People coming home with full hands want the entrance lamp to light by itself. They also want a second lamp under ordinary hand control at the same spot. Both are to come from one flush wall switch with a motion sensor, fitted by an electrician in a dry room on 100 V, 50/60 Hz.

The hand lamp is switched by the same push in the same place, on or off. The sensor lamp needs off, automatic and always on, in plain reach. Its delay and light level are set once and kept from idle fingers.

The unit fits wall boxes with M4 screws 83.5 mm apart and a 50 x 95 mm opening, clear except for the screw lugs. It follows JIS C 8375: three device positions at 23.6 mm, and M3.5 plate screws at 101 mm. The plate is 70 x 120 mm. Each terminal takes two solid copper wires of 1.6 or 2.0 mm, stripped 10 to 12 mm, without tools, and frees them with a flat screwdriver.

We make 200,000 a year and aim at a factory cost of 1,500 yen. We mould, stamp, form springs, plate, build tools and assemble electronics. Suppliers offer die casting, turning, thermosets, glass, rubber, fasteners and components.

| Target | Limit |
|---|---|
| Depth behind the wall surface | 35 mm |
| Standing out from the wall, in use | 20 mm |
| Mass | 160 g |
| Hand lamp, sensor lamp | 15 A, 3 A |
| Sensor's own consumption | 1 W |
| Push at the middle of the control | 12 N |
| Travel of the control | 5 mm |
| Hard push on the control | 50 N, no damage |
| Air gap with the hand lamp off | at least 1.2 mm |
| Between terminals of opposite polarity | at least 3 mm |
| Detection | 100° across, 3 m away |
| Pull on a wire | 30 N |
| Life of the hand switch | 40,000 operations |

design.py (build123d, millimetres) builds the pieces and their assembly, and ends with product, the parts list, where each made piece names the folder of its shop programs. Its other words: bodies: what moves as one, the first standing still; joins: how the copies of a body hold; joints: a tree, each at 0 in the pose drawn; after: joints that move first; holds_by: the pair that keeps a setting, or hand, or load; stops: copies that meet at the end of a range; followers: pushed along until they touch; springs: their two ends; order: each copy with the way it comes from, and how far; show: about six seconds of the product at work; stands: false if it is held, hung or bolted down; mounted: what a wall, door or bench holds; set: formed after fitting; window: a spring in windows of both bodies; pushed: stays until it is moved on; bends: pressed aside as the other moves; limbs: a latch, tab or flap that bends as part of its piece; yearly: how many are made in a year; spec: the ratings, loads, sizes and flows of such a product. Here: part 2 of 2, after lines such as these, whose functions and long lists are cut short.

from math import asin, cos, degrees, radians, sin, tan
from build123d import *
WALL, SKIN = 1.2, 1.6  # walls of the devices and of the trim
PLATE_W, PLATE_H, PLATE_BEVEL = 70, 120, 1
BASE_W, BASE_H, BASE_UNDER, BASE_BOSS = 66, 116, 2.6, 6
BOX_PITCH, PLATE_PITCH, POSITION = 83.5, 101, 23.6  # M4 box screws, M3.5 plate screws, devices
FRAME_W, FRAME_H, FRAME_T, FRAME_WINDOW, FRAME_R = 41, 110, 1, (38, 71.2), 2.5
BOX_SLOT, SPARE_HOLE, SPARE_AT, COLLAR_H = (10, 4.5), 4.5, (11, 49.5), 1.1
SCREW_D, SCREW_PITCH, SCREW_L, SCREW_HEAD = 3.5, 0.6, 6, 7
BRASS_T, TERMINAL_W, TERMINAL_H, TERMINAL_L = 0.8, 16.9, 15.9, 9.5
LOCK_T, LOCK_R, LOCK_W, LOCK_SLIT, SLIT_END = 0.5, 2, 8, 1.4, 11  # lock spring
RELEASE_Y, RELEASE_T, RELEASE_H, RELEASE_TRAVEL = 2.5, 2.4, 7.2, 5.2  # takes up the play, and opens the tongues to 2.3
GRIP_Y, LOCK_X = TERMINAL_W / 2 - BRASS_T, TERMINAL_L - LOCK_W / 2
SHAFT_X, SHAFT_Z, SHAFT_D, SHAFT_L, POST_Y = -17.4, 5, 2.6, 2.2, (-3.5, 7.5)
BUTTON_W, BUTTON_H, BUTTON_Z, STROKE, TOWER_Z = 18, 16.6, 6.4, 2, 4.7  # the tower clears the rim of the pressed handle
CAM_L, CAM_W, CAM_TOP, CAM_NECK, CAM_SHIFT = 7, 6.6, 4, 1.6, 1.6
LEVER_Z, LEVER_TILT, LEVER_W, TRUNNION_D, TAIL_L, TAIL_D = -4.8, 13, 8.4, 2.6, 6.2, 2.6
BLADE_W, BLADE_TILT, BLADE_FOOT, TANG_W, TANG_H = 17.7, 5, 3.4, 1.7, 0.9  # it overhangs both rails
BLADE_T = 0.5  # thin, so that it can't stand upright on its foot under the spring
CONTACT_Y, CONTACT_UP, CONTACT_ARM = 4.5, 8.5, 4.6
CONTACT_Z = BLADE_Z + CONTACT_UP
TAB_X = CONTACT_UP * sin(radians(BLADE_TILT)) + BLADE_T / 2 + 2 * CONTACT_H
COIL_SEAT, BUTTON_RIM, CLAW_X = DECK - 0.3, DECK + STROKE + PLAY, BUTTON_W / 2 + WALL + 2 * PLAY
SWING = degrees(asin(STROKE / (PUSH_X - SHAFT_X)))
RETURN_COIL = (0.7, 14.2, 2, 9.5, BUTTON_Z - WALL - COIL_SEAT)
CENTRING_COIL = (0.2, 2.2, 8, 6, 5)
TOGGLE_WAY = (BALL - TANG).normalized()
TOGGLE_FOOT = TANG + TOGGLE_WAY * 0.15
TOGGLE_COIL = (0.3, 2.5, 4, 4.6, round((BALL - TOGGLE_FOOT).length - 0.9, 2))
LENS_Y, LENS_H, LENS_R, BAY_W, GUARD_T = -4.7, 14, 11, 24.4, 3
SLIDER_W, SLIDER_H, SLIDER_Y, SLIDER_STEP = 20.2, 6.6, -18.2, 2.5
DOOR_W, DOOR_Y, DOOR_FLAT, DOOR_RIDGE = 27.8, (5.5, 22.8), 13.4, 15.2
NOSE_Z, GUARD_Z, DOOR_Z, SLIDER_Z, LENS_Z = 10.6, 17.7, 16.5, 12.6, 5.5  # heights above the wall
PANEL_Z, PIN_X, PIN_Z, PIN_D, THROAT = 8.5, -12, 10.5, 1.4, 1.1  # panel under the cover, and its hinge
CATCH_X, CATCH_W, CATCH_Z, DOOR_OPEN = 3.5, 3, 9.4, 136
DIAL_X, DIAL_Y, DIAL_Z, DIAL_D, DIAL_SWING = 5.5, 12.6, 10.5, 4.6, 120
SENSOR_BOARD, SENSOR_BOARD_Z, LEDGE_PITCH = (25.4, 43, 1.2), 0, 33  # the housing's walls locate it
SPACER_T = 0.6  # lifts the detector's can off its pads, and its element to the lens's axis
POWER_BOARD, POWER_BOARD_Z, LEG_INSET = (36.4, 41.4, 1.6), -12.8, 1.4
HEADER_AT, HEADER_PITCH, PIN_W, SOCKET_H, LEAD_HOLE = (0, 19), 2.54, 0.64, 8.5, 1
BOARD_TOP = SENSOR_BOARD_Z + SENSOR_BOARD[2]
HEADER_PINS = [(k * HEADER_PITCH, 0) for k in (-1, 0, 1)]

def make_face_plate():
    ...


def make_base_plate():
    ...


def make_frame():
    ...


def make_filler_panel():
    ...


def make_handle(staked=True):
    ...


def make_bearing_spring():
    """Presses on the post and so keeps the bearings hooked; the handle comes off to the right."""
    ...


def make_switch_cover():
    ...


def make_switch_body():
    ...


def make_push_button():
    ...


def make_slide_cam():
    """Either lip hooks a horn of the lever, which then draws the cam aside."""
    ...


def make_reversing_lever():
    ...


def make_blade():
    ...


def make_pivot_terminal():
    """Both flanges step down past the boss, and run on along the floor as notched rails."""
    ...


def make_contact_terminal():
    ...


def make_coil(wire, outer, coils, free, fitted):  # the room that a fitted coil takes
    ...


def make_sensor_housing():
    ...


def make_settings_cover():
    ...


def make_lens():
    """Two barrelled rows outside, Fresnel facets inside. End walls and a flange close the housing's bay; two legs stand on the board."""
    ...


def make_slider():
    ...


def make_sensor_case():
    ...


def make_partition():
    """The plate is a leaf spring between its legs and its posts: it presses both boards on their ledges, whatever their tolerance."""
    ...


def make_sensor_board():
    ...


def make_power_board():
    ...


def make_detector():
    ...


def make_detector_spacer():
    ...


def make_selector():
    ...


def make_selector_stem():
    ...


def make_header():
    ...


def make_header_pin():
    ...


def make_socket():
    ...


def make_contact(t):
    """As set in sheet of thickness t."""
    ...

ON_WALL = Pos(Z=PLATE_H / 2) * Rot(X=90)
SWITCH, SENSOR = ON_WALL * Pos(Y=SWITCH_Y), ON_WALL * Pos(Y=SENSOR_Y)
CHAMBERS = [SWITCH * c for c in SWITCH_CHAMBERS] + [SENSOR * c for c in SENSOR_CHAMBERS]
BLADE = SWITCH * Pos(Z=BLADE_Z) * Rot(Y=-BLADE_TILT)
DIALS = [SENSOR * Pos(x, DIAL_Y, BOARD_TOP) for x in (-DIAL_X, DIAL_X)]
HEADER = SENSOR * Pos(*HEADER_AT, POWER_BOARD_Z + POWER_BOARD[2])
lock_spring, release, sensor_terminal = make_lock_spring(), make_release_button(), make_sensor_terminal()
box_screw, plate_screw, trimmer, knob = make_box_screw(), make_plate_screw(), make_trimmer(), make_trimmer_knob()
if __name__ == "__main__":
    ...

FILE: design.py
    assembly = Compound(children=[
        ON_WALL * make_frame(),  # Frame-1
        ON_WALL * make_base_plate(),  # Base plate-1
        ON_WALL * make_face_plate(),  # Face plate-1
        *[ON_WALL * Pos(0, k * BOX_PITCH / 2, FRAME_T) * box_screw for k in (-1, 1)],  # Box screw
        *[ON_WALL * Pos(0, k * PLATE_PITCH / 2, BASE_BOSS) * plate_screw for k in (-1, 1)],  # Plate screw
        SENSOR * make_filler_panel(),  # Filler panel-1
        SWITCH * make_handle(),  # Handle-1
        SWITCH * Pos(Y=sum(POST_Y) / 2) * make_bearing_spring(),  # Bearing spring-1
        SWITCH * make_switch_cover(),  # Switch cover-1
        SWITCH * make_switch_body(),  # Switch body-1
        SWITCH * make_push_button(),  # Push button-1
        SWITCH * Pos(Z=COIL_SEAT) * make_coil(*RETURN_COIL),  # Return spring-1
        SWITCH * make_slide_cam(),  # Slide cam-1
        SWITCH * Pos(-CENTRING_COIL[4] / 2, 0, CAM_TOP) * Rot(Y=90) * make_coil(*CENTRING_COIL),  # Centring spring-1
        SWITCH * Pos(Z=LEVER_Z) * Rot(Y=-LEVER_TILT) * make_reversing_lever(),  # Reversing lever-1
        SWITCH * Plane(TOGGLE_FOOT, z_dir=TOGGLE_WAY).location * make_coil(*TOGGLE_COIL),  # Over-centre spring-1
        BLADE * make_blade(),  # Blade-1
        BLADE * Pos(BLADE_T / 2, CONTACT_Y, CONTACT_UP) * Rot(Y=90) * make_contact(BLADE_T),  # Blade contact-1
        SWITCH * Pos(TAB_X, CONTACT_Y, CONTACT_Z) * Rot(Y=-90) * make_contact(BRASS_T),  # Contact-1
        CHAMBERS[0] * make_pivot_terminal(),  # Pivot terminal-1
        CHAMBERS[1] * make_contact_terminal(),  # Contact terminal-1
        *[c * sensor_terminal for c in CHAMBERS[2:]],  # Sensor terminal
        *[c * Pos(LOCK_X) * lock_spring for c in CHAMBERS],  # Lock spring
        *[c * release for c in CHAMBERS],  # Release button
        SENSOR * make_sensor_housing(),  # Sensor housing-1
        SENSOR * make_sensor_case(),  # Sensor case-1
        SENSOR * make_settings_cover(),  # Settings cover-1
        SENSOR * Pos(0, LENS_Y, LENS_Z) * make_lens(),  # Lens-1
        SENSOR * Pos(-SLIDER_STEP, SLIDER_Y) * make_slider(),  # Slider-1
        SENSOR * make_partition(),  # Partition-1
        SENSOR * Pos(Z=POWER_BOARD_Z) * make_power_board(),  # Power board-1
        SENSOR * Pos(Z=SENSOR_BOARD_Z) * make_sensor_board(),  # Sensor board-1
        HEADER * make_header(),  # Header-1
        *[HEADER * Pos(*at) * make_header_pin() for at in HEADER_PINS],  # Header pin
        SENSOR * Pos(*HEADER_AT, SENSOR_BOARD_Z) * Rot(X=180) * make_socket(),  # Socket-1
        SENSOR * Pos(0, LENS_Y, BOARD_TOP) * make_detector_spacer(),  # Detector spacer-1
        SENSOR * Pos(0, LENS_Y, BOARD_TOP + SPACER_T) * make_detector(),  # Detector-1
        SENSOR * Pos(0, SLIDER_Y, BOARD_TOP) * make_selector(),  # Selector-1
        SENSOR * Pos(-SLIDER_STEP, SLIDER_Y, BOARD_TOP) * make_selector_stem(),  # Selector stem-1
        *[d * trimmer for d in DIALS],  # Trimmer
        *[d * knob for d in DIALS],  # Trimmer knob
    ])


def point(place, *xyz):
    return [round(v, 3) for v in (place * Pos(*xyz)).position]


def made(name, material, finish, **more):
    return {name: {"folder": name.lower().replace(" ", "_").replace("-", "_"), "material": material, "finish": finish, **more}}


def copies(name, *numbers):
    return [f"{name}-{n}" for n in numbers]


def put(names, way, travel=30):
    return {"put": [n if n[0] == "@" or n[-1].isdigit() else n + "-1" for n in ([names] if isinstance(names, str) else names)], "from": way, "travel": travel}


RIGHT, LEFT, UP, DOWN, FRONT, BACK = [1, 0, 0], [-1, 0, 0], [0, 0, 1], [0, 0, -1], [0, -1, 0], [0, 1, 0]
WHITE, IVORY, DARK = "#e6e7e5 plastic", "#eae9e2 plastic", "#2a2c2b plastic"
SPRING_STEEL, BRASS = "stainless spring steel 301", "brass C260"
SELECTOR, TRIMMER = "slide switch 1P3T, detents 2.5 mm apart, 30 V 0.1 A", "trimmer 7 mm with insulating knob, 100 kohm 0.1 W"
STACKER, STACKER_PINS = "pin header 1 x 3, 2.54 mm", copies("Header pin", 1, 2, 3)
RELEASES = range(1, len(CHAMBERS) + 1)

product = {
    "name": "Wall switch with motion sensor",
    "yearly": 200000,
    "pieces": {
        **made("Frame", "galvanised steel DX51D", "zinc steel", threads=[
            {"male": False, "d": SCREW_D, "pitch": SCREW_PITCH, "from": [0, k * PLATE_PITCH / 2, FRAME_T + COLLAR_H], "to": [0, k * PLATE_PITCH / 2, 0]} for k in (-1, 1)]),
        **made("Base plate", "ABS V0", "#55575a plastic"),
        **made("Face plate", "ABS V0", WHITE),
        **made("Filler panel", "ABS V0", WHITE),
        **made("Handle", "ABS V0", WHITE, set=True),
        **made("Bearing spring", SPRING_STEEL, "stainless steel", flexible=True),
        **made("Switch cover", "PC V0", DARK),
        **made("Switch body", "PBT-GF30 V0", DARK),
        **made("Push button", "acetal (POM)", "#4a5560 plastic"),
        **made("Return spring", "spring steel", "steel"),
        **made("Slide cam", "acetal (POM)", "white plastic"),
        **made("Centring spring", "stainless steel 304", "stainless steel"),
        **made("Reversing lever", "PBT-GF30 V0 with PTFE", IVORY),
        **made("Over-centre spring", "spring steel", "steel"),
        **made("Blade", BRASS, "silver"),
        **made("Pivot terminal", BRASS, "silver"),
        **made("Contact terminal", BRASS, "brass"),
        **made("Sensor terminal", BRASS, "tin"),
        **made("Lock spring", "stainless spring steel 17-7 PH", "stainless steel", flexible=True),  # aged after forming
        **made("Release button", "PA6 V0", "white plastic"),
        **made("Sensor housing", "PC V0", IVORY),
        **made("Sensor case", "PBT-GF30 V0", DARK),
        **made("Settings cover", "ABS V0", IVORY),
        **made("Lens", "HDPE", "#c3ccd8 plastic"),
        **made("Slider", "acetal (POM)", IVORY),
        **made("Partition", "PC V0", DARK, flexible=True),
        **made("Power board", "FR4", "green"),
        **made("Sensor board", "FR4", "green"),
        "Box screw": {"bought": "ISO7045 M4x25"},
        "Plate screw": {"bought": "countersunk screw M3.5x6", "material": "steel", "finish": "zinc steel", "grams": 0.5,
                        "threads": [{"male": True, "d": SCREW_D, "pitch": SCREW_PITCH, "from": [0, 0, (SCREW_D - SCREW_HEAD) / 2], "to": [0, 0, -SCREW_L]}]},
        "Contact": {"bought": "contact rivet 3 x 1.5, silver tin oxide, 15 A", "material": "silver", "finish": "silver", "grams": 0.07, "set": True},
        "Blade contact": {"bought": "contact rivet 3 x 1.5, short shank, silver tin oxide, 15 A", "material": "silver", "finish": "silver", "grams": 0.07, "set": True},
        "Header": {"bought": STACKER, "material": "PBT", "finish": "black plastic", "grams": 0.07},
        "Header pin": {"bought": STACKER, "material": "brass", "finish": "tin", "grams": 0.04},
        "Socket": {"bought": "pin socket 1 x 3, 2.54 mm, 8.5 high", "material": "PBT", "finish": "black plastic", "grams": 0.25},
        "Detector spacer": {"bought": "TO-5 mounting pad, 0.6 mm", "material": "PA6", "finish": "white plastic", "grams": 0.04},
        "Detector": {"bought": "pyroelectric detector, dual element, TO-5, 2 to 15 V", "material": "steel", "finish": "nickel", "grams": 0.8},  # passive, fed at 3.3 V
        "Selector": {"bought": SELECTOR, "material": "steel", "finish": "nickel", "grams": 0.6},
        "Selector stem": {"bought": SELECTOR, "material": "PA6", "finish": "black plastic", "grams": 0.05},
        "Trimmer": {"bought": TRIMMER, "material": "PBT", "finish": "blue plastic", "grams": 0.4},
        "Trimmer knob": {"bought": TRIMMER, "material": "PA6", "finish": "white plastic", "grams": 0.1},
    },
    "bodies": {
        "frame": ["Frame-1"], "handle": ["Handle-1", "Bearing spring-1"], "button": ["Push button-1"], "cam": ["Slide cam-1"],
        "lever": ["Reversing lever-1"], "blade": ["Blade-1", "Blade contact-1"], "door": ["Settings cover-1"], "slider": ["Slider-1", "Selector stem-1"],
        "delay dial": ["Trimmer knob-1"], "light dial": ["Trimmer knob-2"], **{f"release {n}": copies("Release button", n) for n in RELEASES},
    },
    "joins": [
        ["Face plate-1", "Base plate-1", "snap"], ["Filler panel-1", "Frame-1", "snap"],
        ["Switch cover-1", "Frame-1", "snap"], ["Switch cover-1", "Switch body-1", "snap"],
        ["Sensor housing-1", "Frame-1", "snap"], ["Sensor housing-1", "Sensor case-1", "snap"],
        ["Handle-1", "Bearing spring-1", "stake"], ["Blade contact-1", "Blade-1", "stake"], ["Contact-1", "Contact terminal-1", "stake"],
        ["Slider-1", "Selector stem-1", "press"], ["Slider-1", "Sensor housing-1", "snap"],  # the tight socket only takes up backlash
        ["Handle-1", "Switch cover-1", "snap"],  # its hooks are stiff: it shifts to the right against the bearing spring
        ["Push button-1", "Switch cover-1", "snap"], ["Slide cam-1", "Push button-1", "snap"], ["Settings cover-1", "Sensor housing-1", "snap"],  # captive, and free to move
        *[[c, "Power board-1", "solder"] for c in copies("Sensor terminal", 1, 2, 3) + STACKER_PINS],
        *[[c, "Sensor board-1", "solder"] for c in ("Socket-1", "Detector-1", "Selector-1", "Trimmer-1", "Trimmer-2")],
    ],

    "joints": [
        {"name": "press", "type": "hinge", "on": "frame", "moves": "handle", "at": point(SWITCH, SHAFT_X, 0, SHAFT_Z), "axis": UP, "range": [0, SWING]},
        {"name": "button", "type": "slide", "on": "frame", "moves": "button", "at": point(SWITCH, 0, 0, TOWER_Z), "axis": BACK, "range": [0, STROKE]},
        # it is sprung to the centre and runs CAM_SHIFT either way: this is the push that switches on, the next is its mirror image
        {"name": "cam", "type": "slide", "on": "button", "moves": "cam", "at": point(SWITCH, 0, 0, CAM_TOP), "axis": RIGHT, "range": [0, CAM_SHIFT]},
        {"name": "lever", "type": "hinge", "on": "frame", "moves": "lever", "at": point(SWITCH, 0, 0, LEVER_Z), "axis": UP, "range": [0, 2 * LEVER_TILT]},
        {"name": "blade", "type": "hinge", "on": "frame", "moves": "blade", "at": point(BLADE), "axis": UP, "range": [0, 2 * BLADE_TILT]},
        {"name": "selector", "type": "slide", "on": "frame", "moves": "slider", "at": point(SENSOR, 0, SLIDER_Y, PANEL_Z), "axis": RIGHT,
         "range": [0, 2 * SLIDER_STEP], "holds_by": ["Selector stem-1", "Selector-1"]},
        {"name": "door", "type": "hinge", "on": "frame", "moves": "door", "at": point(SENSOR, PIN_X, DIAL_Y, PIN_Z), "axis": DOWN, "range": [0, DOOR_OPEN],
         "holds_by": ["catch", "Sensor housing-1"]},
        *[{"name": name, "type": "hinge", "on": "frame", "moves": name + " dial", "at": point(DIALS[n - 1]), "axis": BACK, "range": [-DIAL_SWING, DIAL_SWING],
           "after": {"door": DOOR_OPEN}, "holds_by": [f"Trimmer knob-{n}", f"Trimmer-{n}"]} for n, name in ((1, "delay"), (2, "light"))],
        *[{"name": f"release {n}", "type": "slide", "on": "frame", "moves": f"release {n}", "at": point(CHAMBERS[n - 1], LOCK_X, RELEASE_Y), "axis": FRONT,
           "range": [0, RELEASE_TRAVEL]} for n in RELEASES],
    ],
    "stops": [
        {"joint": "press", "at": 0, "between": ["Handle-1", "Switch cover-1"]},
        {"joint": "press", "at": SWING, "between": ["Handle-1", "Frame-1"]},
        {"joint": "button", "at": 0, "between": ["Push button-1", "Switch cover-1"]},
        {"joint": "lever", "at": 0, "between": ["Reversing lever-1", "Switch cover-1"]},
        {"joint": "lever", "at": 2 * LEVER_TILT, "between": ["Reversing lever-1", "Switch cover-1"]},
        {"joint": "blade", "at": 0, "between": ["Blade-1", "Switch body-1"]},
        {"joint": "blade", "at": 2 * BLADE_TILT, "between": ["Blade contact-1", "Contact-1"]},
        {"joint": "door", "at": DOOR_OPEN, "between": ["Settings cover-1", "Filler panel-1"]},
    ],
    "limbs": [{"name": "catch", "of": "Settings cover-1", "at": point(SENSOR, CATCH_X, DOOR_Y[0] + 0.5, DOOR_Z - WALL - 0.2), "axis": RIGHT, "range": [0, 6],
               "box": [[CATCH_X - CATCH_W / 2 - 0.5, DOOR_Y[0] - 1, PANEL_Z], [CATCH_X + CATCH_W / 2 + 0.5, DOOR_Y[0] + 2, DOOR_Z - WALL - 0.2]]}],
    "followers": [
        {"joint": "button", "between": ["Push button-1", "Handle-1"], "toward": -1},
        {"joint": "cam", "between": ["Slide cam-1", "Reversing lever-1"], "toward": -1},
        {"joint": "catch", "between": ["catch", "Sensor housing-1"], "toward": -1},
        {"joint": "lever", "between": ["Reversing lever-1", "Slide cam-1"], "pushed": True},  # past the middle its spring takes it on to the stop
    ],
    "bends": [["Bearing spring-1", "Switch cover-1"]],
    "springs": [
        {"copy": "Return spring-1", "from": ["frame", point(SWITCH, 0, 0, COIL_SEAT)], "to": ["button", point(SWITCH, 0, 0, BUTTON_Z - WALL)]},
        {"copy": "Centring spring-1", "from": ["button", point(SWITCH, -CENTRING_COIL[4] / 2, 0, CAM_TOP)],
         "to": ["cam", point(SWITCH, CENTRING_COIL[4] / 2, 0, CAM_TOP)], "window": True},
        {"copy": "Over-centre spring-1", "from": ["blade", point(SWITCH, *TOGGLE_FOOT)], "to": ["lever", point(SWITCH, *TOGGLE_FOOT + TOGGLE_WAY * TOGGLE_COIL[4])]},
        *[{"copy": f"Lock spring-{n}", "from": ["frame", point(c, LOCK_X, -GRIP_Y, TERMINAL_H)],
           "to": [f"release {n}", point(c, LOCK_X + LOCK_SLIT, RELEASE_Y + 0.6, RELEASE_H)]} for n, c in zip(RELEASES, CHAMBERS)],
    ],
    "order": [
        {"put": ["Switch body-1"]},
        put("Pivot terminal", FRONT),
        {"group": "fixed contact", "steps": [{"put": ["Contact terminal-1"]}, put("Contact", LEFT, 5)]},
        put("@fixed contact", FRONT),
        put(copies("Release button", 1, 2), FRONT),
        put(copies("Lock spring", 1, 2), FRONT),
        {"group": "moving contact", "steps": [{"put": ["Blade-1"]}, put("Blade contact", RIGHT, 5)]},
        put("@moving contact", FRONT),
        put("Over-centre spring", FRONT),
        put("Reversing lever", FRONT),
        put("Switch cover", FRONT),
        put("Return spring", FRONT),
        {"group": "button", "steps": [{"put": ["Push button-1"]}, put("Centring spring", BACK), put("Slide cam", BACK)]},
        put("@button", FRONT),
        put("Frame", FRONT),
        {"group": "sensor", "steps": [
            {"put": ["Sensor case-1"]},
            put(copies("Sensor terminal", 1, 2, 3), FRONT),
            put(copies("Release button", 3, 4, 5), FRONT),
            put(copies("Lock spring", 3, 4, 5), FRONT),
            {"group": "power", "steps": [{"put": ["Power board-1"]}, put(["Header-1", *STACKER_PINS], FRONT)]},
            put("@power", FRONT),
            put("Partition", FRONT),
            {"group": "sensing", "steps": [
                {"put": ["Sensor board-1"]}, put("Socket", BACK), put("Detector spacer", FRONT), put("Detector", FRONT), put(["Selector", "Selector stem"], FRONT),
                *[put([f"Trimmer-{n}", f"Trimmer knob-{n}"], FRONT) for n in (1, 2)]]},
            {"group": "front", "steps": [{"put": ["Sensor housing-1"]}, put("Slider", FRONT), put("Lens", BACK), put("@sensing", BACK)]},  # built face down
            put("@front", FRONT, 40),
            put("Settings cover", FRONT)]},  # held open and tilted, the lower pin first, then snapped into the ear
        put("@sensor", BACK, 40),
        put(copies("Box screw", 1, 2), FRONT),
        put("Base plate", FRONT),
        put(copies("Plate screw", 1, 2), FRONT),
        put("Face plate", FRONT),
        put("Filler panel", FRONT),
        {"group": "handle", "steps": [{"put": ["Handle-1"]}, put("Bearing spring", BACK)]},
        put("@handle", FRONT),
    ],
    "show": [
        {"move": {"press": 2.2}, "seconds": 0.3}, {"move": {"press": SWING, "lever": 2 * LEVER_TILT}, "seconds": 0.3},
        {"move": {"blade": 2 * BLADE_TILT}, "seconds": 0.2}, {"move": {"press": 0}, "seconds": 0.5},
        {"move": {"selector": 2 * SLIDER_STEP}, "seconds": 0.7}, {"move": {"selector": SLIDER_STEP}, "seconds": 0.5},
        {"move": {"door": DOOR_OPEN}, "seconds": 1}, {"move": {"delay": 90, "light": -90}, "seconds": 1}, {"move": {"door": 0}, "seconds": 1},
    ],
    "spec": {"size": [PLATE_W, None, PLATE_H], "grams": 140, "volts": 100, "ip": 20,
             "loads": [{"joint": "press", "newtons": 50}], "mates": [["Frame-1", f"holes {BOX_PITCH}"]],
             "work": [{"drive": "press", "by": "finger", "out": "lever", "travel": 2 * LEVER_TILT - 2}]},
    "stands": False,
    "mounted": ["Frame-1", "Box screw-1", "Box screw-2"],
}
